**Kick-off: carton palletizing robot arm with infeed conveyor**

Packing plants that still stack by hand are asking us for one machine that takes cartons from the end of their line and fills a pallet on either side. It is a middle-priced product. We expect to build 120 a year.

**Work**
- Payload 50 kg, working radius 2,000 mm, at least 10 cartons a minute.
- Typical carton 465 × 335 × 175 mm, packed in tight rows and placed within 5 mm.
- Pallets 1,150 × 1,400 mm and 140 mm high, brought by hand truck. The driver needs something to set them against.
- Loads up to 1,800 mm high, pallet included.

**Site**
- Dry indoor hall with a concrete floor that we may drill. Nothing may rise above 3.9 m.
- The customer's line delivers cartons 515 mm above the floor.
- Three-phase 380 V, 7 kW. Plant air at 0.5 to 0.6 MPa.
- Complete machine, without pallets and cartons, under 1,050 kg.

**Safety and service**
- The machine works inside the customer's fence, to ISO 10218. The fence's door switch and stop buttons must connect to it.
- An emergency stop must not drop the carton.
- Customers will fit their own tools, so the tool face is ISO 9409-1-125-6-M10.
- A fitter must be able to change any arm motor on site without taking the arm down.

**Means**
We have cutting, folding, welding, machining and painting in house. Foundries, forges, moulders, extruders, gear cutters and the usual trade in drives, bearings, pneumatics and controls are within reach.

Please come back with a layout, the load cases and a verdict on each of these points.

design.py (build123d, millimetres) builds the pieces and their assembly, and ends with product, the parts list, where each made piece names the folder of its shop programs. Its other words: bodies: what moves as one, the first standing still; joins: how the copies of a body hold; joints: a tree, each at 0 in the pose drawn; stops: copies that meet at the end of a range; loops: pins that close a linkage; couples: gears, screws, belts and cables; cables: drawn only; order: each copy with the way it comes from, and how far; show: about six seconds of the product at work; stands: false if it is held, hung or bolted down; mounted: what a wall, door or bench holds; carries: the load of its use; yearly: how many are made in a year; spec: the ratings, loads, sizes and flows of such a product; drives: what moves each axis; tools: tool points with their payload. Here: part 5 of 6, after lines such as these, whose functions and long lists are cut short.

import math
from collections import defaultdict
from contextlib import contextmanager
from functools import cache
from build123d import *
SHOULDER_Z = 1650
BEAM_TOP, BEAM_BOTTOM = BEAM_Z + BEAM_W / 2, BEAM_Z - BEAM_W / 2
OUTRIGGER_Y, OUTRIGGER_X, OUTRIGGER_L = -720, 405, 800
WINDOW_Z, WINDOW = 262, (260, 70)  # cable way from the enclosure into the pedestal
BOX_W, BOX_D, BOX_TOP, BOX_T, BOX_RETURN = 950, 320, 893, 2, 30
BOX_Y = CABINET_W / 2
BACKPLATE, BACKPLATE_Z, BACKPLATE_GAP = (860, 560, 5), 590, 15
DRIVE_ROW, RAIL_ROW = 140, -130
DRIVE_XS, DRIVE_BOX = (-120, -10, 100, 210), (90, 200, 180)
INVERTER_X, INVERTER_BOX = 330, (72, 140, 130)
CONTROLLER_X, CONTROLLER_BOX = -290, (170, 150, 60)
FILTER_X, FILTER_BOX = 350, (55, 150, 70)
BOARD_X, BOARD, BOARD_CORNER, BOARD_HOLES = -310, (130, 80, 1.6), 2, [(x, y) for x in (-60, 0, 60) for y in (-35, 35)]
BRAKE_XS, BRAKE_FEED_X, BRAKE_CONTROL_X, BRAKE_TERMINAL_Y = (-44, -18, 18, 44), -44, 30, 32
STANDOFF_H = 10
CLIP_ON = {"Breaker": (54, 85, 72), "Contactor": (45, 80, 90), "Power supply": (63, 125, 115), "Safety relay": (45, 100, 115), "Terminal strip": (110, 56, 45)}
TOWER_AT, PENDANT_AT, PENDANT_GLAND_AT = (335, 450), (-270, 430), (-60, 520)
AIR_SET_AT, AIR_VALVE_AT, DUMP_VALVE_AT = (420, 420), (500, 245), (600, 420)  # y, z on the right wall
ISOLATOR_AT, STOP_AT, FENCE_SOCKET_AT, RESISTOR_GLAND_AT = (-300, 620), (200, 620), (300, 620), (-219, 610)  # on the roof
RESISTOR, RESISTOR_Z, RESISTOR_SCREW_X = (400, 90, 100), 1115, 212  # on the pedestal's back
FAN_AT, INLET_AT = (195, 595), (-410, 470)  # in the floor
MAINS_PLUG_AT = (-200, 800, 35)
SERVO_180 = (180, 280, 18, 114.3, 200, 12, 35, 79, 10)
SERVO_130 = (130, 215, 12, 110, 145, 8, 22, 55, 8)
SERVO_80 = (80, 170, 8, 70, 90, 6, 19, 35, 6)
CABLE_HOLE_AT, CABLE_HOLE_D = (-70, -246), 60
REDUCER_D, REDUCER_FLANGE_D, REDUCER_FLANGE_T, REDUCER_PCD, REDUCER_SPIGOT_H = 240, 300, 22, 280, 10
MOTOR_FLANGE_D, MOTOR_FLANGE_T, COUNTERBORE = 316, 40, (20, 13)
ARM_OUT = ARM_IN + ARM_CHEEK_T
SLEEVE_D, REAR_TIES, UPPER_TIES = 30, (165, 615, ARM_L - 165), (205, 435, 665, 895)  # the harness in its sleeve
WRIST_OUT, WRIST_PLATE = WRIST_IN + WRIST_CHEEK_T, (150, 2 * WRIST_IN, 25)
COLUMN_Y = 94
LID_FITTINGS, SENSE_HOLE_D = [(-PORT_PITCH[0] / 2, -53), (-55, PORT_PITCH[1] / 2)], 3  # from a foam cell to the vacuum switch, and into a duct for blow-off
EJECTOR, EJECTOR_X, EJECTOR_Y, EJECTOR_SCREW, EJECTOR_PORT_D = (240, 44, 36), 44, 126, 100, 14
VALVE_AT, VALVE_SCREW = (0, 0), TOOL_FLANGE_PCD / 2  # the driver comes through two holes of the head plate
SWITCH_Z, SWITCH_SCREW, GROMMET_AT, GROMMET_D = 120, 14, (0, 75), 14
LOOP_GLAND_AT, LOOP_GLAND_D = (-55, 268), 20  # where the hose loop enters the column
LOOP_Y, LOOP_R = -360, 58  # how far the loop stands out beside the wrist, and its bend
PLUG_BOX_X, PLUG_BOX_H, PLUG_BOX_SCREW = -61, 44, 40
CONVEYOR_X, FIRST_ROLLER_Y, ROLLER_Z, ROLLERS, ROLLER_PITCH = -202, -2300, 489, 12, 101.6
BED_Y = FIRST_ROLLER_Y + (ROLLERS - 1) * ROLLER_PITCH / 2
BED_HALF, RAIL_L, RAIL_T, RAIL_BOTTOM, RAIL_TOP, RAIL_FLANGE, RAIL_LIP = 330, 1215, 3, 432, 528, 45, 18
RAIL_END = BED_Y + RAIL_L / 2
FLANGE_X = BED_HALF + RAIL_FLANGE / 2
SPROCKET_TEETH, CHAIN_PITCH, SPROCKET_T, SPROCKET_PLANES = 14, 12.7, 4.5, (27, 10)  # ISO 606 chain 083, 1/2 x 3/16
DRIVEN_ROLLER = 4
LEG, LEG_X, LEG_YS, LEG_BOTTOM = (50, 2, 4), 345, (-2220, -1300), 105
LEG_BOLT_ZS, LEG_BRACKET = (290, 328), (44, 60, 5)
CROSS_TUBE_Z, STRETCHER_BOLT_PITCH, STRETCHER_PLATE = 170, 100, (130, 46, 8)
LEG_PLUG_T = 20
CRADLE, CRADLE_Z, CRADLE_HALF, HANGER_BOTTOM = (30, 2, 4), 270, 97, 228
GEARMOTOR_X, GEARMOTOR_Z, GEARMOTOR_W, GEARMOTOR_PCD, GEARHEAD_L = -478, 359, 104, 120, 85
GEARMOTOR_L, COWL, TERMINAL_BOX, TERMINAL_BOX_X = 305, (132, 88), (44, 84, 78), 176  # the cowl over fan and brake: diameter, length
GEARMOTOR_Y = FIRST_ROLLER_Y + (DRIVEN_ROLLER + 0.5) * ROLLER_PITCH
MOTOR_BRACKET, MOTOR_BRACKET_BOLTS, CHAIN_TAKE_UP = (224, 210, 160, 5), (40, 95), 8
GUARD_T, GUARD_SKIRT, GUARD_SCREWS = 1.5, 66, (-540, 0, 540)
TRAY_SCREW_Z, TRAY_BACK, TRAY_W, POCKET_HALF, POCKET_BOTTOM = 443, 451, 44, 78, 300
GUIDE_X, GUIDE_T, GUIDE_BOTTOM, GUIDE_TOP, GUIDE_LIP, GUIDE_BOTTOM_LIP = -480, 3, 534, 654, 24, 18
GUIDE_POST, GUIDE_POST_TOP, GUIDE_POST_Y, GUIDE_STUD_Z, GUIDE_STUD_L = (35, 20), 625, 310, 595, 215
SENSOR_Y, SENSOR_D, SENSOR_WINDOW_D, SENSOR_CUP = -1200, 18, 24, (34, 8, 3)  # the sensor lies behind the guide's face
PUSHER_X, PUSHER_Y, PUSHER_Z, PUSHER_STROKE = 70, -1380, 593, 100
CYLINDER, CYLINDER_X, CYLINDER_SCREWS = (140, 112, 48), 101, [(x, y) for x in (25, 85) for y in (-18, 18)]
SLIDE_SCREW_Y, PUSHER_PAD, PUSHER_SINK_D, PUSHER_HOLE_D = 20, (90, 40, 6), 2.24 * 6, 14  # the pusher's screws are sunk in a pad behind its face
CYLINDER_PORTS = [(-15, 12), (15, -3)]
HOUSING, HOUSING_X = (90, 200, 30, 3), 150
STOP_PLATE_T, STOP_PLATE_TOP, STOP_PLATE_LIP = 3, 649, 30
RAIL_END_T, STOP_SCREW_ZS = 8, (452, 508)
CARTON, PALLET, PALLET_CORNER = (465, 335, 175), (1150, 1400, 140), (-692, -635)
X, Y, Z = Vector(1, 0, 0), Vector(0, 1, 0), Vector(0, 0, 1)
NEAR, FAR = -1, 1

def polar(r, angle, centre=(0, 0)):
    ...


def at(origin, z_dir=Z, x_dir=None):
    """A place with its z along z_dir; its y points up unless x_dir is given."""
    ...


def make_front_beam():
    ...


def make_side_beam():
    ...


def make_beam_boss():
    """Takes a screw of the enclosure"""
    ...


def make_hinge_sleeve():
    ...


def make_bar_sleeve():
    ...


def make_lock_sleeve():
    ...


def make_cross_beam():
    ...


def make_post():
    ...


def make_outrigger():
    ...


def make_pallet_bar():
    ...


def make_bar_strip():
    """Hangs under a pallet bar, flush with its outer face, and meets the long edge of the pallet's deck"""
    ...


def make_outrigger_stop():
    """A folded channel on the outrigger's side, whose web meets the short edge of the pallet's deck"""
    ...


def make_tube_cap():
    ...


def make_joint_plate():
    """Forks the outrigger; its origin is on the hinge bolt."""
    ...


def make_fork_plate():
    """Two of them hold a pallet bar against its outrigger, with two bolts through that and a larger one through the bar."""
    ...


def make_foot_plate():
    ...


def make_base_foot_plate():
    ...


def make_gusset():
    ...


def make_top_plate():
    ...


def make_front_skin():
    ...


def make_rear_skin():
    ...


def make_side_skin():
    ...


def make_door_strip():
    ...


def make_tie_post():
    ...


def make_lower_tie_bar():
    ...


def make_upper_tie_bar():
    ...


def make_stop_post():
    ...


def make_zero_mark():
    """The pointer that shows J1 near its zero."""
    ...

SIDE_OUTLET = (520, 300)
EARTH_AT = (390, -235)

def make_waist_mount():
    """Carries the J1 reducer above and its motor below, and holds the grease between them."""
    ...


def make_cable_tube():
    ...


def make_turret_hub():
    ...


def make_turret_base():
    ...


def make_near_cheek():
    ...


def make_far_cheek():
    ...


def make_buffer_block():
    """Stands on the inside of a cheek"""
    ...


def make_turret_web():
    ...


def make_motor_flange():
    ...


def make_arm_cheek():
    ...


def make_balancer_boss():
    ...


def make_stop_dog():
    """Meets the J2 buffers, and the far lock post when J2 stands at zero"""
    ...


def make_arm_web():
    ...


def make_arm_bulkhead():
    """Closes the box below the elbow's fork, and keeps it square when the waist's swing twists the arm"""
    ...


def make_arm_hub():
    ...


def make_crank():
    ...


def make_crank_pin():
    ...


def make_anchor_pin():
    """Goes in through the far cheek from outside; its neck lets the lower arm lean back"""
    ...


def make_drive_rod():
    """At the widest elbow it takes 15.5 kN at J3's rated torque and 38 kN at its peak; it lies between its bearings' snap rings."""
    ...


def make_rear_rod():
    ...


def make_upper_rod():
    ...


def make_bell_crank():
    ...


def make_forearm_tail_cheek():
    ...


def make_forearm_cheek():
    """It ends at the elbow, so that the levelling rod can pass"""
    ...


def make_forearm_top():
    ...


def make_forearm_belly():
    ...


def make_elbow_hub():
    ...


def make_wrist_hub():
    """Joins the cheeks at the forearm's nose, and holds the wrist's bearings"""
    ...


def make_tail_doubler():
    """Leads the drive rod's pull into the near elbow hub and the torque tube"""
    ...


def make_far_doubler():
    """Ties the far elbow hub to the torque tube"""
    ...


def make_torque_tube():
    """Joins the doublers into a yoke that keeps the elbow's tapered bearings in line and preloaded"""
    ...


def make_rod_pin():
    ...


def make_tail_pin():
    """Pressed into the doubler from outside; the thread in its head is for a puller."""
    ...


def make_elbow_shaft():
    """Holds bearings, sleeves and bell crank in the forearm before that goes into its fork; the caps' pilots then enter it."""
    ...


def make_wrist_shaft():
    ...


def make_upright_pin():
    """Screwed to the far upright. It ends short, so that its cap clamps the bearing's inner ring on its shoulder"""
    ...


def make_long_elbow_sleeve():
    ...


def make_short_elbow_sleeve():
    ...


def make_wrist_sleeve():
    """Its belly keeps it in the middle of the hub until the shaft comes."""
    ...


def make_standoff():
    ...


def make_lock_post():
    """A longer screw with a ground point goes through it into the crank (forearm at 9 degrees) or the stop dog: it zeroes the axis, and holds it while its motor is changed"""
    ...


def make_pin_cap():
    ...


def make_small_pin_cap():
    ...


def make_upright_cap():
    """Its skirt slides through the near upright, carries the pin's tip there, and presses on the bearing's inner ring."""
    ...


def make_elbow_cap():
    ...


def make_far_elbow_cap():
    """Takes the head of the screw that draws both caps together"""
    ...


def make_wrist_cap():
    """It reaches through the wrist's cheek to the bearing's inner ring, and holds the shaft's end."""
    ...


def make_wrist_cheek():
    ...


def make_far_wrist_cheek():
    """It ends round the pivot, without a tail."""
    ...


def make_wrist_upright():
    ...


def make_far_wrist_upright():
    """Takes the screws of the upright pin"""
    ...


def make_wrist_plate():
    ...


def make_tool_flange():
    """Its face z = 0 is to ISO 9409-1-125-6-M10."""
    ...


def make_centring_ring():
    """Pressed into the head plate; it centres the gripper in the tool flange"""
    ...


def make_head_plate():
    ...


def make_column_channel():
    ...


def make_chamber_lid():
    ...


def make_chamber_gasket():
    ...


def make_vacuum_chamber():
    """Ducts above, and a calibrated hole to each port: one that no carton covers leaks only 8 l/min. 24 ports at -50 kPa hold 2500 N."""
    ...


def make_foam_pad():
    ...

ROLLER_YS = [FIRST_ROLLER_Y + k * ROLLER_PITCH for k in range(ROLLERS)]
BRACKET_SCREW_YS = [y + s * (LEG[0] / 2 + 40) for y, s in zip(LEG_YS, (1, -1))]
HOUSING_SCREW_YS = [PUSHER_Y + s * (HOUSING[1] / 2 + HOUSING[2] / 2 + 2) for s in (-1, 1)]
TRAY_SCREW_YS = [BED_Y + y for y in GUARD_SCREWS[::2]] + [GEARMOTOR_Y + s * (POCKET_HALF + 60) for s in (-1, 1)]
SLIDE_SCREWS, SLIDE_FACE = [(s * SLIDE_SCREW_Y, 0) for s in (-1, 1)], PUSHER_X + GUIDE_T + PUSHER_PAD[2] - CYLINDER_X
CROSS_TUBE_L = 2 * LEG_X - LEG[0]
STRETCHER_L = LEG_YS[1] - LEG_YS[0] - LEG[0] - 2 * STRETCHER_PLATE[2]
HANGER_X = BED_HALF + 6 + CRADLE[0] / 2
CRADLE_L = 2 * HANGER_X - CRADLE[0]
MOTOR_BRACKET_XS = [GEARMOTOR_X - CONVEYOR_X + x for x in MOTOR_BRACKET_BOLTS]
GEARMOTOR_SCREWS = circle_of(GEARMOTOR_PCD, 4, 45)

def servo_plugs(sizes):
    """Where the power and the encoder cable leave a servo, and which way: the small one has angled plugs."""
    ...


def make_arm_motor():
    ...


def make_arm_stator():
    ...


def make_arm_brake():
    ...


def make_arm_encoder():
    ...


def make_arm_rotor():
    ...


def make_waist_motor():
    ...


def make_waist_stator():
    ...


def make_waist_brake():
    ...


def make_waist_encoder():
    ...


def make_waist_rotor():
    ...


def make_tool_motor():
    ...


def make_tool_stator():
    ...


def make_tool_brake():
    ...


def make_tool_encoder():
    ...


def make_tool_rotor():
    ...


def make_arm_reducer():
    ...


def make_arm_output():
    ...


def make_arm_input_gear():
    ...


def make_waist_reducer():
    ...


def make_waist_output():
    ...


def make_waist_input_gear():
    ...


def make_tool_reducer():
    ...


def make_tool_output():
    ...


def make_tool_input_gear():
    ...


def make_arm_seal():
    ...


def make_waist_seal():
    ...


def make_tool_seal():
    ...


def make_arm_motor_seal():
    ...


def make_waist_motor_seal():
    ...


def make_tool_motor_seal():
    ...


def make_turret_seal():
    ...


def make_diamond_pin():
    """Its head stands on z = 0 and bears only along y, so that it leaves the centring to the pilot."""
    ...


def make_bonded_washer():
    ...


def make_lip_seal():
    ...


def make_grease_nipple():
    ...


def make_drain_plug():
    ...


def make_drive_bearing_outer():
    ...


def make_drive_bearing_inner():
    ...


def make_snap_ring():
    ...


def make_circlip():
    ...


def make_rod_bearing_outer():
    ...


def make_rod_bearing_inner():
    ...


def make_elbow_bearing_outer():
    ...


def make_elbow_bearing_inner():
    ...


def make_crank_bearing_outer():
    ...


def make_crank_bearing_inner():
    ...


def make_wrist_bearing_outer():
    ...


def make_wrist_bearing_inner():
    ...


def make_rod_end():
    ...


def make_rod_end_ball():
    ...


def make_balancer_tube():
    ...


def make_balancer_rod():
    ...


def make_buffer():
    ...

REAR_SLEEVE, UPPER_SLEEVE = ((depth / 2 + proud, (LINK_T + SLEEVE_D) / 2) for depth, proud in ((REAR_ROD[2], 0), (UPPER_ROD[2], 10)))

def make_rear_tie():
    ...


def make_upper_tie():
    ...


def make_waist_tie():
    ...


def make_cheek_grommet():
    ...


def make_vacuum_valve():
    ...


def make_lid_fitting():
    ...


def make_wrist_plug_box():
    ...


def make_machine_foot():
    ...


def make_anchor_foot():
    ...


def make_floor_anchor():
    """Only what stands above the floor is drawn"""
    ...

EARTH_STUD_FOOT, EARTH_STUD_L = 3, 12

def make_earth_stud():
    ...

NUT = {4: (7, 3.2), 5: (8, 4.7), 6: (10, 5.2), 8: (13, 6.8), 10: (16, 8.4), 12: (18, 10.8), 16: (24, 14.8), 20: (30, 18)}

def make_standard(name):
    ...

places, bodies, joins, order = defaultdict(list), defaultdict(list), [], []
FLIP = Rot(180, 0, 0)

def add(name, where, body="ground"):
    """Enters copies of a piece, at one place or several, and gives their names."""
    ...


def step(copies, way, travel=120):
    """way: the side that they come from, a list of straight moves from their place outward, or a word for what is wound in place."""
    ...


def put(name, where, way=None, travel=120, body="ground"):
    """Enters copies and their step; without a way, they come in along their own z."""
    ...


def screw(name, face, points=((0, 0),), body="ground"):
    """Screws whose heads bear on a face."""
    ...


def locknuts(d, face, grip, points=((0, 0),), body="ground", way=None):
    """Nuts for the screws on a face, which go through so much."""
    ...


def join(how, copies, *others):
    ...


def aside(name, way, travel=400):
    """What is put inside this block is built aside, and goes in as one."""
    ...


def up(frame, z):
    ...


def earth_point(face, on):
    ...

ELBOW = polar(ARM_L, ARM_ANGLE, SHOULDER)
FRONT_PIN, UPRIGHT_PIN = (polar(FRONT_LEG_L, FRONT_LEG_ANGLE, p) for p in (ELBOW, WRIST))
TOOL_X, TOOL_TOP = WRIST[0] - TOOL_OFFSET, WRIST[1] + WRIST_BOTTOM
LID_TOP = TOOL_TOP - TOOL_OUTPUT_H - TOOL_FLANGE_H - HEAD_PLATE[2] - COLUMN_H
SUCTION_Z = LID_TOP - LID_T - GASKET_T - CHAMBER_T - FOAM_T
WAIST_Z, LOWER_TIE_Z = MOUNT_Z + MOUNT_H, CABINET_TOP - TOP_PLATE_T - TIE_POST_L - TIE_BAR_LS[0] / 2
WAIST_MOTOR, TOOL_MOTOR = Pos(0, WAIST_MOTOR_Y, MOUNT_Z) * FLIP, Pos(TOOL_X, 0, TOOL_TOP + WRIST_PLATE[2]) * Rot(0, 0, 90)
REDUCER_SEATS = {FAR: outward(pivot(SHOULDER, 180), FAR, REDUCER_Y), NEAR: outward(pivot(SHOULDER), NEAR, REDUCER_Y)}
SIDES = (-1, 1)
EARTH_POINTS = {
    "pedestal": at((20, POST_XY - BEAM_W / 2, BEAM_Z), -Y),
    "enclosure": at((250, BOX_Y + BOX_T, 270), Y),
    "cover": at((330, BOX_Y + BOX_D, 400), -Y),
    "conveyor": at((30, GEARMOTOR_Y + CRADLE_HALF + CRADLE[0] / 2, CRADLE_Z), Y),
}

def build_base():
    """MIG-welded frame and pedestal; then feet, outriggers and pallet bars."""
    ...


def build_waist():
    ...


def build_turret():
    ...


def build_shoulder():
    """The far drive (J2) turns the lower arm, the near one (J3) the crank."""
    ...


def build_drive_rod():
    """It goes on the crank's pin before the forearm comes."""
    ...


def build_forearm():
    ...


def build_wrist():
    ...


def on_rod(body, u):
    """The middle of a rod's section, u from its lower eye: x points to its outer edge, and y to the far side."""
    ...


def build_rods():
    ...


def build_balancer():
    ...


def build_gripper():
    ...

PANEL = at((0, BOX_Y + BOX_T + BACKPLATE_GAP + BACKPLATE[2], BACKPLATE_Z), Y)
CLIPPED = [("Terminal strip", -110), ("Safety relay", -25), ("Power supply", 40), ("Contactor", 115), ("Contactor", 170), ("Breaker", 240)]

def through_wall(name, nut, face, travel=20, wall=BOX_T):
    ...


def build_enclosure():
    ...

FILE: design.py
def build_conveyor():
    bed, left_web = Pos(CONVEYOR_X, 0, 0), CONVEYOR_X - BED_HALF
    for y, inward in zip(LEG_YS, (1, -1)):
        legs = put("Leg", [bed * Pos(s * LEG_X, y, LEG_BOTTOM) for s in SIDES])
        cross = join("weld", put("Cross tube", bed * at((-CROSS_TUBE_L / 2, y, CROSS_TUBE_Z), X), Z, 300), legs)
        sleeves = lambda points: put("Leg sleeve", [bed * at((x, y - LEG[0] / 2, z), Y) for x, z in points], travel=60)
        join("weld", sleeves((s * STRETCHER_BOLT_PITCH / 2, CROSS_TUBE_Z) for s in SIDES), cross)
        for s, leg in zip(SIDES, legs):
            foot = bed * Pos(s * LEG_X, y)
            join("weld", put("Leg plug", up(foot, LEG_BOTTOM - LEG_PLUG_T), -Z, 40) + sleeves((s * LEG_X, z) for z in LEG_BOLT_ZS), [leg])
            with aside(f"foot {leg}", -Z, 70):
                step(add("Foot pad", foot) + add("Foot stem", foot), Z)
                put("Nut M16", up(foot, LEG_BOTTOM - LEG_PLUG_T - NUT[16][1]))
            put("Leg bracket", foot * Pos(0, inward * LEG[0] / 2) * Rot(0, 0, 90 - 90 * inward), inward * Y)
            face, bolts = foot * at((0, -inward * LEG[0] / 2, 0), -inward * Y), [(0, z) for z in LEG_BOLT_ZS]
            screw("Button screw M8x65", face, bolts)
            locknuts(8, face, LEG[0] + LEG_BRACKET[2], bolts)
    with aside("stretcher", Z, 400):
        stretcher = put("Stretcher", bed * at((0, (LEG_YS[0] + LEG_YS[1] - STRETCHER_L) / 2, CROSS_TUBE_Z), Y), Z)
        for s in SIDES:
            join("weld", put("Stretcher plate", bed * at((0, (LEG_YS[0] + LEG_YS[1] + s * STRETCHER_L) / 2, CROSS_TUBE_Z), s * Y)), stretcher)
    for y, s in zip(LEG_YS, SIDES):
        screw("Button screw M8x60", bed * at((0, y + s * LEG[0] / 2, CROSS_TUBE_Z), s * Y), [(t * STRETCHER_BOLT_PITCH / 2, 0) for t in SIDES])
    motor, bracket = at((GEARMOTOR_X, GEARMOTOR_Y, GEARMOTOR_Z), -X), Pos(GEARMOTOR_X, GEARMOTOR_Y, CRADLE_Z + CRADLE[0] / 2)
    post_x = CONVEYOR_X - BED_HALF - RAIL_FLANGE - GUIDE_POST[0] / 2
    post_ys = [BED_Y + s * GUIDE_POST_Y for s in SIDES]
    with aside("bed", Z, 300):
        rails = put("Left rail", bed)
        join("weld", put("Guide post", [Pos(post_x, y, RAIL_BOTTOM) for y in post_ys], -X), rails)
        bar_ys = [GEARMOTOR_Y + s * CRADLE_HALF for s in SIDES]
        hangers = join("weld", put("Hanger", [bed * Pos(-HANGER_X, y, HANGER_BOTTOM) for y in bar_ys], -Z), rails)
        bars = put("Cradle bar", [bed * at((-CRADLE_L / 2, y, CRADLE_Z), X) for y in bar_ys])
        for bar, y in zip(bars, bar_ys):
            join("weld", put("Cradle sleeve", [bed * Pos(x, y, CRADLE_Z - CRADLE[0] / 2) for x in MOTOR_BRACKET_XS], travel=40), [bar])
        earth_point(EARTH_POINTS["conveyor"], bars[1:])
        others = put("Hanger", [bed * Pos(HANGER_X, y, HANGER_BOTTOM) for y in bar_ys], X)
        for bar, left, right in zip(bars, hangers, others):
            join("weld", [bar], [left, right])
        rails += put("Right rail", bed)
        join("weld", others, rails[1:])
        for s, rail_copy in zip(SIDES, rails):
            join("weld", put("Rail end", bed * at((s * FLANGE_X, RAIL_END - RAIL_END_T, 0), Y)), [rail_copy])
    face, bolts = up(bed, RAIL_BOTTOM + RAIL_T), [(s * LEG_X, y) for s in SIDES for y in BRACKET_SCREW_YS]
    screw("Cap screw M8x20", face, bolts)
    locknuts(8, face, RAIL_T + LEG_BRACKET[2], bolts)
    with aside("chain tray", Z, 300):
        tray = put("Chain tray", bed)
        join("weld", put("Tray end", bed * at((0, BED_Y - RAIL_L / 2 + GUARD_T, 0), -Y)), tray)
        pocket = join("weld", put("Sprocket pocket", Pos(left_web + GUARD_T, GEARMOTOR_Y, 0), -Z), tray)
        join("weld", put("Pocket back", at((left_web, GEARMOTOR_Y, 0), X), -X), pocket)
    face, bolts = at((left_web - RAIL_T, 0, TRAY_SCREW_Z), -X), [(-y, 0) for y in TRAY_SCREW_YS]
    screw("Cap screw M5x12", face, bolts)
    locknuts(5, face, RAIL_T + GUARD_T, bolts)
    with aside("roller drive", [300 * X, 400 * Z]):
        put("Motor bracket", bracket)
        step(add("Gearmotor", motor) + add("Gearmotor shaft", motor, "roller drive"), X, 60)
        put("Nut plate", up(motor, MOTOR_BRACKET[3]), travel=50)
        for point in GEARMOTOR_SCREWS:
            place = motor * Pos(*point, -GEARHEAD_L) * FLIP
            _, y, z = place.position - motor.position
            put("Cap screw M8x100", place, [105 * X, math.copysign(12, z) * Z, math.copysign(150, y) * Y])
        wheel = up(motor, GEARMOTOR_X - left_web - SPROCKET_PLANES[0])
        put("Drive sprocket", wheel, travel=50, body="roller drive")
        put("Set screw M5x10", wheel * at((0, 17.5, -11), Y), travel=20, body="roller drive")
    bolts = [(x, s * CRADLE_HALF) for x in MOTOR_BRACKET_BOLTS for s in SIDES]
    screw("Cap screw M6x45", up(bracket, MOTOR_BRACKET[3]), bolts)
    locknuts(6, bracket, CRADLE[0], bolts)
    for k, y in enumerate(ROLLER_YS):
        place = at((left_web, y, ROLLER_Z), X)
        step(add("Roller", place, f"roller {k + 1}") + add("Roller axle", place), Z)
    for s in SIDES:
        screw("Cap screw M8x16", bed * at((s * (BED_HALF + RAIL_T), 0, ROLLER_Z), s * X), [(s * y, 0) for y in ROLLER_YS])
    for k, y in enumerate(ROLLER_YS[:-1]):
        put("Drive chain" if k == DRIVEN_ROLLER else "Chain loop", at((left_web + SPROCKET_PLANES[k % 2], y, ROLLER_Z), X), "wound")
    put("Chain guard", bed, travel=200)
    bolts = [(-FLANGE_X, BED_Y + y) for y in GUARD_SCREWS]
    screw("Button screw M6x12", up(bed, RAIL_TOP + GUARD_T), bolts)
    locknuts(6, up(bed, RAIL_TOP), RAIL_T, bolts)
    put("Stop plate", bed, Y)
    screw("Cap screw M8x12", bed * at((0, RAIL_END + STOP_PLATE_T, 0), Y), [(s * FLANGE_X, z) for s in SIDES for z in STOP_SCREW_ZS])
    with aside("side guide", X, 150):
        plate = put("Side guide", Pos(GUIDE_X, 0, 0))
        join("weld", put("Guide stud", [at((GUIDE_X - GUIDE_T, y, GUIDE_STUD_Z), -X) for y in post_ys]), plate)
        put("Nut M10", [at((post_x + GUIDE_POST[0] / 2, y, GUIDE_STUD_Z), X) for y in post_ys], -X, 140)
        cup = at((GUIDE_X - GUIDE_T, SENSOR_Y, GUIDE_STUD_Z), X)
        join("weld", put("Sensor cup", cup, -X, 20), plate)
        through_wall("Carton sensor", "Sensor nut", up(cup, SENSOR_CUP[2] - SENSOR_CUP[1]), 70, SENSOR_CUP[2])
    put("Nut M10", [at((post_x - GUIDE_POST[0] / 2, y, GUIDE_STUD_Z), -X) for y in post_ys])
    cylinder = Pos(CYLINDER_X, PUSHER_Y, PUSHER_Z)
    with aside("pusher", Z, 200):
        put("Pusher housing", Pos(HOUSING_X, PUSHER_Y, 0))
        step(add("Pusher cylinder", cylinder) + add("Pusher slide", cylinder, "pusher") + add("Air fitting", [cylinder * at((CYLINDER[0], *p), X) for p in CYLINDER_PORTS]), -Z)
        screw("Button screw M6x12", up(cylinder, CYLINDER[2] / 2 + HOUSING[3]), CYLINDER_SCREWS)
        pad = at((PUSHER_X + GUIDE_T, PUSHER_Y, PUSHER_Z), -X)
        with aside("pusher plate", -X, 120):
            plate = put("Pusher plate", Pos(PUSHER_X, 0, 0), -X, body="pusher")
            join("weld", put("Pusher pad", up(pad, -PUSHER_PAD[2]), X, 40, "pusher"), plate)
        screw("Countersunk screw M6x16", pad, SLIDE_SCREWS, "pusher")
    bolts = [(FLANGE_X, y) for y in HOUSING_SCREW_YS]
    screw("Button screw M6x16", up(bed, RAIL_TOP + HOUSING[3]), bolts)
    locknuts(6, up(bed, RAIL_TOP), RAIL_T, bolts)


def load_cartons():
    (length, w, _), (x, y) = CARTON, PALLET_CORNER
    pallet = put("Pallet", Pos(x - PALLET[0] / 2, y + PALLET[1] / 2))
    layer = [Pos(x - 5 - (i + 0.5) * w, y + (j + 0.5) * length, PALLET[2]) * Rot(0, 0, 90) for i in range(2) for j in range(3)]
    layer += [Pos(x - 5 - 2 * w - length / 2, y + 10 + (j + 0.5) * w - 5 * (2 - j), PALLET[2]) for j in range(3)]
    for place in layer:
        join("rests", put("Carton", place), pallet)
    put("Carton", Pos(TOOL_X, 0, SUCTION_Z - CARTON[2]), -Z, body="gripper")


for build in (build_base, build_waist, build_turret, build_shoulder, build_drive_rod, build_forearm, build_wrist, build_rods, build_balancer, build_gripper, build_enclosure, build_conveyor, load_cartons):
    build()


# ---------------------------------------------------------------- Cables and air
# Ring terminals, ducts in the enclosure and clips under the frame aren't drawn, and a link of several single cores is one line

cables = []
BEND = 3.6  # radius, in diameters
CORD, LIGHT_CORD, EARTH, TUBE, BLUE_TUBE = "black rubber", "#77797c plastic", "#b6c41a plastic", "#e2e3e4 plastic", "#2438c0 plastic"
MAINS_D, POWER_D, SMALL_POWER_D, ENCODER_D, SIGNAL_D, WIRE_D, AIR_D, LOOP_AIR_D, SMALL_AIR_D = 16, 12, 9, 7, 6, 4, 10, 8, 6


def cable(d, finish, *stretches):
    """Each stretch is a body and the corners that it carries; a corner's fourth number is its own bend radius."""
    marks = [(body, Vector(*tuple(p)[:3]), (*p, BEND * d)[3]) for body, *points in stretches for p in points]
    ways = [(b[1] - a[1]).normalized() for a, b in zip(marks, marks[1:])]
    through = []
    for (body, p, r), before, after in zip(marks, ways[:1] + ways, ways + ways[-1:]):
        trim = r * math.tan(math.radians(before.get_angle(after)) / 2)
        ends = [(p - before * trim, before), (p + after * trim, after)] if trim > 2 else [(p, after)]
        through += [[body, [round(v, 1) for v in spot], [round(v, 3) for v in way]] for spot, way in ends]
    cables.append({"d": d, "finish": finish, "through": through})


def spot(frame, *point):
    return (frame * Pos(*point)).position


def plug(x, size, k, aside=0, row=DRIVE_ROW):
    """The lower (-1), middle (0) or upper (1) plug of a device on the backplate."""
    return x + aside, row + 0.3 * k * size[1], size[2] + 10


def terminal(k, side, aside=0):
    """The upper (1) or lower (-1) terminals of the k-th device on the rail."""
    name, x = CLIPPED[k]
    _, h, depth = CLIP_ON[name]
    return x + aside, RAIL_ROW + 0.4 * side * h, 3 + 0.6 * depth


def into(end, lane):
    """The last two corners of a cable that runs lane in front of the backplate and turns into a terminal."""
    return spot(PANEL, *end[:2], lane), spot(PANEL, *end)


def jumper(d, a, b, lane, finish=LIGHT_CORD):
    cable(d, finish, ("ground", *into(a, lane)[::-1], *into(b, lane)))


def from_enclosure(end, lane, x, z=WINDOW_Z):
    """From a terminal down to the window, and through it into the pedestal."""
    last, first = into(end, lane)
    return first, last, (x, last.Y, z + 130), (x, last.Y, z)


def to_stud(name):
    return [spot(EARTH_POINTS[name], 0, 0, EARTH_STUD_FOOT + EARTH_STUD_L + out) for out in (70, 0)]


STRIP, SAFETY, SUPPLY, CONTACTOR_2, CONTACTOR_1, BREAKER = range(len(CLIPPED))
BOARD_TOP = STANDOFF_H + BOARD[2]
HANK_AT, HANK_R, HANK_TURNS = (70, 505), 105, 15


def drive(axis, k, aside=0):
    return plug(DRIVE_XS[axis - 1], DRIVE_BOX, k, aside)


def controller(k, aside=0):
    return plug(CONTROLLER_X, CONTROLLER_BOX, k, aside)


def wire_enclosure():
    (x, y), isolator, stop = INLET_AT, Vector(*ISOLATOR_AT, BOX_TOP - BOX_T - 60), Vector(*STOP_AT, BOX_TOP - BOX_T - 46)
    floor = MAINS_D / 2
    cable(MAINS_D, CORD, ("ground", MAINS_PLUG_AT, Vector(MAINS_PLUG_AT) - 60 * Y, (MAINS_PLUG_AT[0], y + 130, floor), (MAINS_PLUG_AT[0], y, floor), (x, y, floor), (x, y, 400), (x, isolator.Y, 600), (x, isolator.Y, isolator.Z + 28), isolator + (-28, 0, 28)))
    fence, resistor = Vector(*FENCE_SOCKET_AT, BOX_TOP - 12), Vector(-RESISTOR[0] / 2, BOX_Y + RESISTOR[2] - 20, RESISTOR_Z)
    for d, finish, start, end in ((ENCODER_D, CORD, isolator, terminal(BREAKER, 1)), (WIRE_D, EARTH, isolator + 18 * Y, terminal(STRIP, 1, 22)),
                                  (WIRE_D, LIGHT_CORD, stop, terminal(SAFETY, 1, 17)), (WIRE_D, LIGHT_CORD, fence, terminal(SAFETY, 1, 3))):
        cable(d, finish, ("ground", start, start - 200 * Z, *into(end, start.Y - PANEL.position.Y)))
    mains_filter = lambda k: plug(FILTER_X, FILTER_BOX, k, row=RAIL_ROW)
    inverter = lambda k: plug(INVERTER_X, INVERTER_BOX, k)
    mains = [(terminal(BREAKER, -1), mains_filter(-1), 125), (mains_filter(1), terminal(CONTACTOR_1, 1), 125),
             (terminal(CONTACTOR_1, -1), terminal(CONTACTOR_2, -1), 105), (terminal(CONTACTOR_2, 1), drive(1, 1, -9), 240), (drive(4, 1, 9), inverter(1), 222), (mains_filter(0), terminal(SUPPLY, 1), 150)]
    dc_link = [(drive(k, 1.2, 9), drive(k + 1, 1.2, -9), 222) for k in (1, 2, 3)]
    for a, b, lane in mains + dc_link + [(drive(k, 1, 9), drive(k + 1, 1, -9), 222) for k in (1, 2, 3)]:
        jumper(ENCODER_D, a, b, lane, CORD)
    x, y = RESISTOR_GLAND_AT
    cable(ENCODER_D, CORD, ("ground", resistor, resistor - 50 * X, (resistor.X - 50, y - 60, RESISTOR_Z), (x, y, RESISTOR_Z), *into(drive(4, 1.2, 9), y - PANEL.position.Y)))
    low_voltage = [(terminal(SUPPLY, -1), terminal(STRIP, -1, 45), 140), (terminal(STRIP, 1, -30), controller(-1, -24), 110), (terminal(STRIP, 1, 45), terminal(SAFETY, 1, -17), 105),
                   (terminal(STRIP, 1), drive(1, 0, -12), 215),
                   (terminal(SAFETY, -1, -6), terminal(CONTACTOR_1, -1, 15), 160), (terminal(SAFETY, -1, 6), terminal(CONTACTOR_2, -1, -15), 150),
                   (controller(0, 24), drive(1, 0, -6), 208), *((drive(k, 0, 12), drive(k + 1, 0, -12), 210) for k in (1, 2, 3)), (drive(4, 0, 12), inverter(0), 210)]
    torque_off = [(terminal(SAFETY, 1, -3), drive(1, 0.2, -12), 230), *((drive(k, 0.2, 12), drive(k + 1, 0.2, -12), 210) for k in (1, 2, 3)), (drive(4, 0.2, 12), inverter(0.2), 210)]
    on_board = [(BRAKE_FEED_X, 1, terminal(SAFETY, 1, -10), 125), (BRAKE_CONTROL_X, 1, drive(1, -1, -14), 210), *((x, -1, drive(k + 1, -1, 14), 212 + 5 * k) for k, x in enumerate(BRAKE_XS))]
    for along, side, end, lane in on_board:
        mouth = lambda out, z=BOARD_TOP + 5: spot(PANEL, BOARD_X + along, RAIL_ROW + side * (BRAKE_TERMINAL_Y + out), z)
        cable(WIRE_D, LIGHT_CORD, ("ground", mouth(4.6), mouth(28), mouth(28, lane), *into(end, lane)))
    for a, b, lane in low_voltage + torque_off:
        jumper(WIRE_D, a, b, lane)
    bend, end = into(terminal(STRIP, -1, -45), 178)
    cable(WIRE_D, LIGHT_CORD, ("ground", end, bend, (bend.X, bend.Y, BEAM_TOP + BOX_T + 38)))  # fan
    jumper(WIRE_D, terminal(STRIP, -1, 20), (*EARTH_AT, 5), 135, EARTH)
    for name, aside_by, lane in (("enclosure", -12, 110), ("cover", -28, 160)):
        cable(WIRE_D, EARTH, ("ground", *into(terminal(STRIP, -1, aside_by), lane)[::-1], *to_stud(name)))
    bend, end = to_stud("pedestal")
    cable(WIRE_D, EARTH, ("ground", *from_enclosure(terminal(STRIP, -1, 5), 120, end.X), (bend.X, bend.Y, WINDOW_Z), bend, end))
    cable(WIRE_D, LIGHT_CORD, ("ground", (*TOWER_AT, BOX_TOP), (*TOWER_AT, BOX_TOP - 40), spot(PANEL, CONTROLLER_X - 20, DRIVE_ROW + 85, 110), *into(controller(1, -20), 110)))
    # The pendant's lead lies coiled on the roof; inside the gland its stop and enabling cores part for the safety relay.
    (x, y), gland, z, under = PENDANT_AT, PENDANT_GLAND_AT, BOX_TOP + 70, BOX_TOP - 36
    hank = [(*polar(HANK_R * math.sqrt(2), 315 + 90 * k, HANK_AT), BOX_TOP + 4 + k * ENCODER_D / 4, HANK_R - 2) for k in range(4 * HANK_TURNS - 1)]
    top = hank[-1][2]
    cable(ENCODER_D, CORD, ("ground", (x + 125, y, z), (x + 165, y, z), (HANK_AT[0] - 60, HANK_AT[1] - HANK_R, BOX_TOP + 4), *hank, (HANK_AT[0] - HANK_R, HANK_AT[1] - 60, top), (gland[0] - 30, gland[1] - 70, top), (*gland, top), (*gland, under),
                            spot(PANEL, CONTROLLER_X + 20, under - BACKPLATE_Z, 120), *into(controller(1, 20), 120)))
    cable(WIRE_D, LIGHT_CORD, ("ground", (*gland, BOX_TOP - 12), (*gland, under), (gland[0], PANEL.position.Y + 266, under), *into(terminal(SAFETY, 1, 10), 266)))


def wire_motors():
    """J1 inside the pedestal; J2 and J3 up through the hollow waist and out through the cheeks."""
    *plugs, _ = servo_plugs(SERVO_130)
    for end, d, k, lane, x, y in zip(plugs, (POWER_D, ENCODER_D), (-1, 0), (245, 256), (100, 115), (262, 240)):
        end = spot(WAIST_MOTOR, *end)
        cable(d, CORD, ("ground", *from_enclosure(drive(1, k), lane, x), (x, y, WINDOW_Z), (end.X, y, end.Z - 150), (end.X, y, end.Z), end))
    *plugs, _ = servo_plugs(SERVO_180)
    hole_x, hole_z = CABLE_HOLE_AT[0], SHOULDER_Z + CABLE_HOLE_AT[1]
    for axis, side, window_x in ((2, FAR, 20), (3, NEAR, -45)):
        motor = up(REDUCER_SEATS[side], REDUCER_FLANGE_T + MOTOR_FLANGE_T)
        for end, d, k, lane, (x, y), inward in zip(plugs, (POWER_D, ENCODER_D), (-1, 0), (245, 256), ((-4, 18), (-19, 8)), (8, -8)):
            end, y, entry = spot(motor, *end), side * y, hole_x + inward
            loop = (entry, side * 282, hole_z), (45, side * 307, hole_z - 72 - inward), (100, side * 372, hole_z + 15), (end.X, end.Y, end.Z - 42)
            cable(d, CORD, ("ground", *from_enclosure(drive(axis, k), lane, window_x + 2 * inward), (window_x + 2 * inward, 150, WINDOW_Z), (x, y, 330), (x, y, LOWER_TIE_Z + 25)),
                  ("turret", (x, y, hole_z - 58), (x, y, hole_z), (entry, side * 110, hole_z), *loop, end))


def harness(x=0, y=0):
    """The way of the grey sleeve from the turret to the wrist, and of a cable that lies so far off its middle."""
    def bends(body, *points):
        return body, *((p[0] + x, p[1] + y, p[2], 95) for p in map(tuple, points))
    level, upper = (lambda u: spot(on_rod("level rod", u), *REAR_SLEEVE)), (lambda u: spot(on_rod("upper rod", u), *UPPER_SLEEVE))
    far, behind, pin_x = level(0).Y, ARM_OUT + 36, UPRIGHT_PIN[0]
    return (bends("turret", (10, 0, 1350), (10, 0, 1425), (130, 70, 1510), (195, far, 1630), (345, far, 1655), (415, far, 1745), (335, far, 1850)),
            bends("level rod", level(REAR_TIES[0] - 55), level(REAR_TIES[-1] + 105)),
            bends("bell crank", (ELBOW[0] + 130, behind, ELBOW[1] - 45), (ELBOW[0] - 60, behind, ELBOW[1] - 10), (ELBOW[0] - 180, ARM_OUT + 10, ELBOW[1] + 145)),
            bends("upper rod", upper(UPPER_TIES[-1] + 115), upper(85)),
            bends("wrist", (pin_x - 46, 28, UPRIGHT_PIN[1] + 25), (pin_x - 26, 28, UPRIGHT_PIN[1] - 85)))


def wire_arm():
    cable(SLEEVE_D, "#6f737c plastic", *harness())
    power, encoder = (spot(TOOL_MOTOR, *p) for p in servo_plugs(SERVO_80)[:2])
    box = Vector(TOOL_X + PLUG_BOX_X, 0, TOOL_TOP + WRIST_PLATE[2] + PLUG_BOX_H)
    gland, air_out = Vector(BOX_W / 2, *SIDE_OUTLET), Vector(BOX_W / 2 + 43, AIR_SET_AT[0] + 25, AIR_SET_AT[1])
    air_line = air_out, air_out + 45 * Y, gland + (85, 0, 70), gland + (85, 0, -2), gland + (-70, 0, -2), (70, gland.Y, WINDOW_Z)
    beside_motor = lambda y: (box + (18, y + 4, 126), box + (7, y, 0))
    lines = ((SMALL_POWER_D, from_enclosure(drive(4, -1), 245, -95), (5, 5), (power + 90 * Z, power)), (ENCODER_D, from_enclosure(drive(4, 0), 256, -110), (5, -5), (encoder + 30 * Z, encoder)),
             (SIGNAL_D, from_enclosure(controller(-1, 24), 200, 85), (-5, -5), beside_motor(16)), (AIR_D, air_line, (-5, 5), beside_motor(27)))
    for d, start, (x, y), end in lines:
        cable(d, TUBE if d == AIR_D else CORD, ("ground", *start, (start[-1][0], 150, WINDOW_Z), (10 + x, y, 330), (10 + x, y, LOWER_TIE_Z + 25)), *harness(x, y), ("wrist", *end))
    front, switch, valve = box + (-13, 0, 18 - PLUG_BOX_H), Vector(TOOL_X, -COLUMN_Y - 16, LID_TOP + SWITCH_Z), Vector(TOOL_X + VALVE_AT[0], VALVE_AT[1], LID_TOP)
    (gland_x, high), (_, low) = LOOP_GLAND_AT, GROMMET_AT
    in_column = lambda *points: [(valve.X + x, y, LID_TOP + z) for x, y, z in points]

    def free_loop(x, y, z=0):
        """From the plug box to the column's gland. It is 0.7 m long, and at a full turn of J4 it lies once round the reducer."""
        start, entry = front + y * Y, Vector(valve.X + gland_x + x, -COLUMN_Y, LID_TOP + high + z)
        return ("wrist", start, start + (x - 56, 0, -6), (entry.X + 16, LOOP_Y, entry.Z + 2 * LOOP_R - 20, LOOP_R)), ("gripper", (entry.X + 66, LOOP_Y, entry.Z - 20, LOOP_R), entry - 70 * Y)

    near_coil, far_coil = ((0, 14 * s, 114) for s in SIDES)
    cable(LOOP_AIR_D, TUBE, *free_loop(-3, 8), ("gripper", *in_column((gland_x - 3, -COLUMN_Y, high), (gland_x - 3, 0, high), (-62, 0, 40), (-22, 0, 40))))
    cable(SIGNAL_D, CORD, *free_loop(4, -8), ("gripper", *in_column((gland_x + 4, -COLUMN_Y, high), (gland_x + 4, -34, high), (0, -14, 170), near_coil)))
    cable(WIRE_D, LIGHT_CORD, ("gripper", *in_column(*((9, y, z + rise) for (_, y, z), rise in ((near_coil, 0), (near_coil, 30), (far_coil, 30), (far_coil, 0))))))
    # The vacuum switch's lead is tied to the loop, and leaves it in front of the gland.
    cable(WIRE_D, CORD, *free_loop(9, -18, -4), ("gripper", (valve.X + 10, switch.Y, LID_TOP + SWITCH_Z + 45), switch + (10, 0, 9)))
    sense, blow = LID_FITTINGS
    cable(WIRE_D, TUBE, ("gripper", switch - 9 * Z, *in_column((0, -COLUMN_Y - 22, low), (0, -70, low), (*sense, low), (*sense, 16))))
    cable(WIRE_D, TUBE, ("gripper", *in_column((*blow, 16), (*blow, 62), (-22, 20, 62))))
    for s in SIDES:
        port = Vector(TOOL_X + EJECTOR_X + EJECTOR[0] / 2 + 36, s * EJECTOR_Y, LID_TOP + 20)
        cable(LOOP_AIR_D, TUBE, ("gripper", valve + (22, s * 14, 40), (port.X + 36, s * 14, LID_TOP + 40), port + 36 * X, port))


def wire_conveyor():
    """Cables leave the pedestal through its open bottom; with the pusher's tubes they run under the base and the rails."""
    low, high, rail_end = BEAM_BOTTOM - 12, RAIL_BOTTOM - 30, RAIL_END + 70
    box = Vector(GEARMOTOR_X + TERMINAL_BOX_X + TERMINAL_BOX[2] / 2, GEARMOTOR_Y - COWL[0] / 2 - 14, GEARMOTOR_Z)
    sensor = Vector(GUIDE_X - GUIDE_T + SENSOR_CUP[2] - SENSOR_CUP[1] - 58, SENSOR_Y, GUIDE_STUD_Z)
    under = lambda x, to: ((x, 200, WINDOW_Z), (x, 200, low), (to, OUTRIGGER_Y - 80, low), (to, rail_end, high))
    bar = GEARMOTOR_Y - CRADLE_HALF, CRADLE_Z + (CRADLE[0] + POWER_D) / 2
    cable(POWER_D, CORD, ("ground", *from_enclosure(plug(INVERTER_X, INVERTER_BOX, -1), 225, -75), *under(-75, 60), (60, GEARMOTOR_Y + 60, high), (60, *bar), (box.X + 140, *bar), box + 70 * X, box))
    cable(WIRE_D, CORD, ("ground", *from_enclosure(controller(-1), 190, 50), *under(50, -140), (sensor.X - 62, SENSOR_Y + 30, high), (sensor.X - 62, SENSOR_Y, sensor.Z), sensor))
    bend, end = to_stud("conveyor")
    cable(WIRE_D, EARTH, ("ground", *from_enclosure(terminal(STRIP, -1, 32), 150, -12), *under(-12, end.X), (bend.X, bend.Y, high), bend, end))
    gland, valve, dump = (Vector(BOX_W / 2, *p) for p in (SIDE_OUTLET, AIR_VALVE_AT, DUMP_VALVE_AT))
    for start, y, coil, rise in ((into(controller(0, -24), 150), -2, valve, 25), (into(terminal(SAFETY, -1, -17), 150), 2, dump, -45)):
        cable(WIRE_D, LIGHT_CORD, ("ground", *start[::-1], gland + (-50, y, 5), gland + (50, y, 5), coil + (50, 55, rise), coil + (22, 55, 0), coil + (22, 12, 0)))
    supply = Vector(BOX_W / 2 + 43, AIR_SET_AT[0] + 25, AIR_SET_AT[1] - 18)
    cable(SMALL_AIR_D, TUBE, ("ground", supply, supply + 40 * Y, dump + (22, -50, -18), dump + (22, -12, -18)))
    cable(SMALL_AIR_D, TUBE, ("ground", dump + (22, 0, -28), dump + (22, 0, -80), (valve.X + 22, valve.Y - 40, dump.Z - 80), valve + (22, -40, 0), valve + (22, -12, 0)))
    for s, (y, z) in zip(SIDES, CYLINDER_PORTS):
        outlet, port, x = valve + (22 + 7 * s, 0, -28), Vector(CYLINDER_X + CYLINDER[0] + 18, PUSHER_Y + y + 7, PUSHER_Z + z), 80 + 4 * s
        drop = HOUSING_X + 40, PUSHER_Y + 150 + 4 * s
        cable(SMALL_AIR_D, BLUE_TUBE, ("ground", outlet, (outlet.X, outlet.Y, low), (x + 100, valve.Y - 60 - 10 * s, low), (x, OUTRIGGER_Y - 80, low), (x, rail_end, high),
                                       (*drop, high), (*drop, RAIL_TOP), (HOUSING_X + 70, drop[1], port.Z - 20), port + 60 * Y, port))


for wire in (wire_enclosure, wire_motors, wire_arm, wire_conveyor):
    wire()

if __name__ == "__main__":
    assembly = Compound(children=[
        *[place * make_front_beam() for place in places["Front beam"]],  # Front beam
        *[place * make_tube_cap() for place in places["Tube cap"]],  # Tube cap
        *[place * make_side_beam() for place in places["Side beam"]],  # Side beam
        *[place * make_cross_beam() for place in places["Cross beam"]],  # Cross beam
        *[place * make_earth_stud() for place in places["Earth stud"]],  # Earth stud
        *[place * make_standard("Nut M6") for place in places["Nut M6"]],  # Nut M6
        *[place * make_beam_boss() for place in places["Beam boss"]],  # Beam boss
        *[place * make_joint_plate() for place in places["Joint plate"]],  # Joint plate
        *[place * make_base_foot_plate() for place in places["Base foot plate"]],  # Base foot plate
        *[place * make_gusset() for place in places["Gusset"]],  # Gusset
        *[place * make_post() for place in places["Post"]],  # Post
        *[place * make_top_plate() for place in places["Top plate"]],  # Top plate
        *[place * make_tie_post() for place in places["Tie post"]],  # Tie post
        *[place * make_lower_tie_bar() for place in places["Lower tie bar"]],  # Lower tie bar
        *[place * make_zero_mark() for place in places["Zero mark"]],  # Zero mark
        *[place * make_front_skin() for place in places["Front skin"]],  # Front skin
        *[place * make_door_strip() for place in places["Door strip"]],  # Door strip
        *[place * make_rear_skin() for place in places["Rear skin"]],  # Rear skin
        *[place * make_side_skin() for place in places["Side skin"]],  # Side skin
        *[place * make_outrigger() for place in places["Outrigger"]],  # Outrigger
        *[place * make_hinge_sleeve() for place in places["Hinge sleeve"]],  # Hinge sleeve
        *[place * make_lock_sleeve() for place in places["Lock sleeve"]],  # Lock sleeve
        *[place * make_foot_plate() for place in places["Foot plate"]],  # Foot plate
        *[place * make_outrigger_stop() for place in places["Outrigger stop"]],  # Outrigger stop
        *[place * make_standard("Cap screw M16x120") for place in places["Cap screw M16x120"]],  # Cap screw M16x120
        *[place * make_standard("Nut M16") for place in places["Nut M16"]],  # Nut M16
        *[place * make_standard("Cap screw M8x120") for place in places["Cap screw M8x120"]],  # Cap screw M8x120
        *[place * make_standard("Nut M8") for place in places["Nut M8"]],  # Nut M8
        *[place * make_pallet_bar() for place in places["Pallet bar"]],  # Pallet bar
        *[place * make_bar_sleeve() for place in places["Bar sleeve"]],  # Bar sleeve
        *[place * make_bar_strip() for place in places["Bar strip"]],  # Bar strip
        *[place * make_fork_plate() for place in places["Fork plate"]],  # Fork plate
        *[place * make_standard("Washer M12") for place in places["Washer M12"]],  # Washer M12
        *[place * make_standard("Cap screw M12x120") for place in places["Cap screw M12x120"]],  # Cap screw M12x120
        *[place * make_standard("Nut M12") for place in places["Nut M12"]],  # Nut M12
        *[place * make_standard("Cap screw M8x110") for place in places["Cap screw M8x110"]],  # Cap screw M8x110
        *[place * make_standard("Locknut M8") for place in places["Locknut M8"]],  # Locknut M8
        *[place * make_machine_foot() for place in places["Machine foot"]],  # Machine foot
        *[place * make_anchor_foot() for place in places["Anchor foot"]],  # Anchor foot
        *[place * make_standard("Nut M20") for place in places["Nut M20"]],  # Nut M20
        *[place * make_floor_anchor() for place in places["Floor anchor"]],  # Floor anchor
        *[place * make_standard("Washer M16") for place in places["Washer M16"]],  # Washer M16
        *[place * make_waist_mount() for place in places["Waist mount"]],  # Waist mount
        *[place * make_stop_post() for place in places["Stop post"]],  # Stop post
        *[place * make_cable_tube() for place in places["Cable tube"]],  # Cable tube
        *[place * make_standard("Cap screw M12x40") for place in places["Cap screw M12x40"]],  # Cap screw M12x40
        *[place * make_grease_nipple() for place in places["Grease nipple"]],  # Grease nipple
        *[place * make_drain_plug() for place in places["Drain plug"]],  # Drain plug
        *[place * make_waist_output() for place in places["Waist output"]],  # Waist output
        *[place * make_waist_reducer() for place in places["Waist reducer"]],  # Waist reducer
        *[place * make_waist_seal() for place in places["Waist seal"]],  # Waist seal
        *[place * make_diamond_pin() for place in places["Diamond pin"]],  # Diamond pin
        *[place * make_standard("Cap screw M10x90") for place in places["Cap screw M10x90"]],  # Cap screw M10x90
        *[place * make_waist_motor() for place in places["Waist motor"]],  # Waist motor
        *[place * make_waist_stator() for place in places["Waist stator"]],  # Waist stator
        *[place * make_waist_brake() for place in places["Waist brake"]],  # Waist brake
        *[place * make_waist_encoder() for place in places["Waist encoder"]],  # Waist encoder
        *[place * make_waist_rotor() for place in places["Waist rotor"]],  # Waist rotor
        *[place * make_waist_motor_seal() for place in places["Waist motor seal"]],  # Waist motor seal
        *[place * make_waist_input_gear() for place in places["Waist input gear"]],  # Waist input gear
        *[place * make_standard("Countersunk screw M6x35") for place in places["Countersunk screw M6x35"]],  # Countersunk screw M6x35
        *[place * make_standard("Cap screw M8x20") for place in places["Cap screw M8x20"]],  # Cap screw M8x20
        *[place * make_waist_tie() for place in places["Waist tie"]],  # Waist tie
        *[place * make_turret_seal() for place in places["Turret seal"]],  # Turret seal
        *[place * make_turret_base() for place in places["Turret base"]],  # Turret base
        *[place * make_turret_hub() for place in places["Turret hub"]],  # Turret hub
        *[place * make_near_cheek() for place in places["Near cheek"]],  # Near cheek
        *[place * make_far_cheek() for place in places["Far cheek"]],  # Far cheek
        *[place * make_turret_web() for place in places["Turret web"]],  # Turret web
        *[place * make_upper_tie_bar() for place in places["Upper tie bar"]],  # Upper tie bar
        *[place * make_buffer_block() for place in places["Buffer block"]],  # Buffer block
        *[place * make_buffer() for place in places["Buffer"]],  # Buffer
        *[place * make_standard("Cap screw M16x20") for place in places["Cap screw M16x20"]],  # Cap screw M16x20
        *[place * make_standard("Cap screw M12x50") for place in places["Cap screw M12x50"]],  # Cap screw M12x50
        *[place * make_lip_seal() for place in places["Lip seal"]],  # Lip seal
        *[place * make_cheek_grommet() for place in places["Cheek grommet"]],  # Cheek grommet
        *[place * make_standard("Cap screw M12x20") for place in places["Cap screw M12x20"]],  # Cap screw M12x20
        *[place * make_lock_post() for place in places["Lock post"]],  # Lock post
        *[place * make_standard("Cap screw M16x50") for place in places["Cap screw M16x50"]],  # Cap screw M16x50
        *[place * make_arm_cheek() for place in places["Arm cheek"]],  # Arm cheek
        *[place * make_arm_hub() for place in places["Arm hub"]],  # Arm hub
        *[place * make_stop_dog() for place in places["Stop dog"]],  # Stop dog
        *[place * make_arm_web() for place in places["Arm web"]],  # Arm web
        *[place * make_arm_bulkhead() for place in places["Arm bulkhead"]],  # Arm bulkhead
        *[place * make_balancer_boss() for place in places["Balancer boss"]],  # Balancer boss
        *[place * make_arm_output() for place in places["Arm output"]],  # Arm output
        *[place * make_arm_reducer() for place in places["Arm reducer"]],  # Arm reducer
        *[place * make_arm_seal() for place in places["Arm seal"]],  # Arm seal
        *[place * make_bonded_washer() for place in places["Bonded washer"]],  # Bonded washer
        *[place * make_standard("Cap screw M16x100") for place in places["Cap screw M16x100"]],  # Cap screw M16x100
        *[place * make_motor_flange() for place in places["Motor flange"]],  # Motor flange
        *[place * make_standard("Cap screw M12x70") for place in places["Cap screw M12x70"]],  # Cap screw M12x70
        *[place * make_arm_motor() for place in places["Arm motor"]],  # Arm motor
        *[place * make_arm_stator() for place in places["Arm stator"]],  # Arm stator
        *[place * make_arm_brake() for place in places["Arm brake"]],  # Arm brake
        *[place * make_arm_encoder() for place in places["Arm encoder"]],  # Arm encoder
        *[place * make_arm_rotor() for place in places["Arm rotor"]],  # Arm rotor
        *[place * make_arm_motor_seal() for place in places["Arm motor seal"]],  # Arm motor seal
        *[place * make_arm_input_gear() for place in places["Arm input gear"]],  # Arm input gear
        *[place * make_standard("Countersunk screw M8x45") for place in places["Countersunk screw M8x45"]],  # Countersunk screw M8x45
        *[place * make_standard("Cap screw M12x35") for place in places["Cap screw M12x35"]],  # Cap screw M12x35
        *[place * make_crank() for place in places["Crank"]],  # Crank
        *[place * make_crank_pin() for place in places["Crank pin"]],  # Crank pin
        *[place * make_drive_rod() for place in places["Drive rod"]],  # Drive rod
        *[place * make_drive_bearing_outer() for place in places["Drive bearing outer"]],  # Drive bearing outer
        *[place * make_drive_bearing_inner() for place in places["Drive bearing inner"]],  # Drive bearing inner
        *[place * make_snap_ring() for place in places["Snap ring"]],  # Snap ring
        *[place * make_pin_cap() for place in places["Pin cap"]],  # Pin cap
        *[place * make_standard("Countersunk screw M8x25") for place in places["Countersunk screw M8x25"]],  # Countersunk screw M8x25
        *[place * make_forearm_tail_cheek() for place in places["Forearm tail cheek"]],  # Forearm tail cheek
        *[place * make_elbow_hub() for place in places["Elbow hub"]],  # Elbow hub
        *[place * make_tail_doubler() for place in places["Tail doubler"]],  # Tail doubler
        *[place * make_torque_tube() for place in places["Torque tube"]],  # Torque tube
        *[place * make_wrist_hub() for place in places["Wrist hub"]],  # Wrist hub
        *[place * make_forearm_top() for place in places["Forearm top"]],  # Forearm top
        *[place * make_forearm_belly() for place in places["Forearm belly"]],  # Forearm belly
        *[place * make_forearm_cheek() for place in places["Forearm cheek"]],  # Forearm cheek
        *[place * make_far_doubler() for place in places["Far doubler"]],  # Far doubler
        *[place * make_standard("Cap screw M6x8") for place in places["Cap screw M6x8"]],  # Cap screw M6x8
        *[place * make_wrist_bearing_outer() for place in places["Wrist bearing outer"]],  # Wrist bearing outer
        *[place * make_wrist_bearing_inner() for place in places["Wrist bearing inner"]],  # Wrist bearing inner
        *[place * make_wrist_sleeve() for place in places["Wrist sleeve"]],  # Wrist sleeve
        *[place * make_bell_crank() for place in places["Bell crank"]],  # Bell crank
        *[place * make_crank_bearing_outer() for place in places["Crank bearing outer"]],  # Crank bearing outer
        *[place * make_crank_bearing_inner() for place in places["Crank bearing inner"]],  # Crank bearing inner
        *[place * make_rod_pin() for place in places["Rod pin"]],  # Rod pin
        *[place * make_small_pin_cap() for place in places["Small pin cap"]],  # Small pin cap
        *[place * make_elbow_shaft() for place in places["Elbow shaft"]],  # Elbow shaft
        *[place * make_long_elbow_sleeve() for place in places["Long elbow sleeve"]],  # Long elbow sleeve
        *[place * make_short_elbow_sleeve() for place in places["Short elbow sleeve"]],  # Short elbow sleeve
        *[place * make_elbow_bearing_outer() for place in places["Elbow bearing outer"]],  # Elbow bearing outer
        *[place * make_elbow_bearing_inner() for place in places["Elbow bearing inner"]],  # Elbow bearing inner
        *[place * make_elbow_cap() for place in places["Elbow cap"]],  # Elbow cap
        *[place * make_far_elbow_cap() for place in places["Far elbow cap"]],  # Far elbow cap
        *[place * make_standard("Cap screw M12x160") for place in places["Cap screw M12x160"]],  # Cap screw M12x160
        *[place * make_tail_pin() for place in places["Tail pin"]],  # Tail pin
        *[place * make_standard("Button screw M8x10") for place in places["Button screw M8x10"]],  # Button screw M8x10
        *[place * make_wrist_plate() for place in places["Wrist plate"]],  # Wrist plate
        *[place * make_wrist_upright() for place in places["Wrist upright"]],  # Wrist upright
        *[place * make_far_wrist_upright() for place in places["Far wrist upright"]],  # Far wrist upright
        *[place * make_wrist_cheek() for place in places["Wrist cheek"]],  # Wrist cheek
        *[place * make_far_wrist_cheek() for place in places["Far wrist cheek"]],  # Far wrist cheek
        *[place * make_standard("Button screw M6x10") for place in places["Button screw M6x10"]],  # Button screw M6x10
        *[place * make_tool_reducer() for place in places["Tool reducer"]],  # Tool reducer
        *[place * make_tool_output() for place in places["Tool output"]],  # Tool output
        *[place * make_tool_seal() for place in places["Tool seal"]],  # Tool seal
        *[place * make_standard("Cap screw M6x25") for place in places["Cap screw M6x25"]],  # Cap screw M6x25
        *[place * make_tool_motor() for place in places["Tool motor"]],  # Tool motor
        *[place * make_tool_stator() for place in places["Tool stator"]],  # Tool stator
        *[place * make_tool_brake() for place in places["Tool brake"]],  # Tool brake
        *[place * make_tool_encoder() for place in places["Tool encoder"]],  # Tool encoder
        *[place * make_tool_rotor() for place in places["Tool rotor"]],  # Tool rotor
        *[place * make_tool_motor_seal() for place in places["Tool motor seal"]],  # Tool motor seal
        *[place * make_tool_input_gear() for place in places["Tool input gear"]],  # Tool input gear
        *[place * make_standard("Countersunk screw M6x40") for place in places["Countersunk screw M6x40"]],  # Countersunk screw M6x40
        *[place * make_standard("Cap screw M6x20") for place in places["Cap screw M6x20"]],  # Cap screw M6x20
        *[place * make_wrist_plug_box() for place in places["Wrist plug box"]],  # Wrist plug box
        *[place * make_standard("Cap screw M4x12") for place in places["Cap screw M4x12"]],  # Cap screw M4x12
        *[place * make_tool_flange() for place in places["Tool flange"]],  # Tool flange
        *[place * make_standard("Cap screw M8x30") for place in places["Cap screw M8x30"]],  # Cap screw M8x30
        *[place * make_wrist_shaft() for place in places["Wrist shaft"]],  # Wrist shaft
        *[place * make_wrist_cap() for place in places["Wrist cap"]],  # Wrist cap
        *[place * make_standard("Button screw M8x25") for place in places["Button screw M8x25"]],  # Button screw M8x25
        *[place * make_rear_rod() for place in places["Rear rod"]],  # Rear rod
        *[place * make_rod_bearing_outer() for place in places["Rod bearing outer"]],  # Rod bearing outer
        *[place * make_rod_bearing_inner() for place in places["Rod bearing inner"]],  # Rod bearing inner
        *[place * make_circlip() for place in places["Circlip"]],  # Circlip
        *[place * make_anchor_pin() for place in places["Anchor pin"]],  # Anchor pin
        *[place * make_upper_rod() for place in places["Upper rod"]],  # Upper rod
        *[place * make_upright_pin() for place in places["Upright pin"]],  # Upright pin
        *[place * make_standard("Cap screw M5x14") for place in places["Cap screw M5x14"]],  # Cap screw M5x14
        *[place * make_upright_cap() for place in places["Upright cap"]],  # Upright cap
        *[place * make_rear_tie() for place in places["Rear tie"]],  # Rear tie
        *[place * make_upper_tie() for place in places["Upper tie"]],  # Upper tie
        *[place * make_balancer_tube() for place in places["Balancer tube"]],  # Balancer tube
        *[place * make_balancer_rod() for place in places["Balancer rod"]],  # Balancer rod
        *[place * make_rod_end() for place in places["Rod end"]],  # Rod end
        *[place * make_rod_end_ball() for place in places["Rod end ball"]],  # Rod end ball
        *[place * make_standard("Cap screw M16x45") for place in places["Cap screw M16x45"]],  # Cap screw M16x45
        *[place * make_standoff() for place in places["Standoff"]],  # Standoff
        *[place * make_standard("Cap screw M16x80") for place in places["Cap screw M16x80"]],  # Cap screw M16x80
        *[place * make_chamber_lid() for place in places["Chamber lid"]],  # Chamber lid
        *[place * make_column_channel() for place in places["Column channel"]],  # Column channel
        *[place * make_head_plate() for place in places["Head plate"]],  # Head plate
        *[place * make_centring_ring() for place in places["Centring ring"]],  # Centring ring
        *[place * make_standard("Dowel 10x20") for place in places["Dowel 10x20"]],  # Dowel 10x20
        *[place * make_vacuum_chamber() for place in places["Vacuum chamber"]],  # Vacuum chamber
        *[place * make_foam_pad() for place in places["Foam pad"]],  # Foam pad
        *[place * make_chamber_gasket() for place in places["Chamber gasket"]],  # Chamber gasket
        *[place * make_lid_fitting() for place in places["Lid fitting"]],  # Lid fitting
        *[place * make_vacuum_valve() for place in places["Vacuum valve"]],  # Vacuum valve
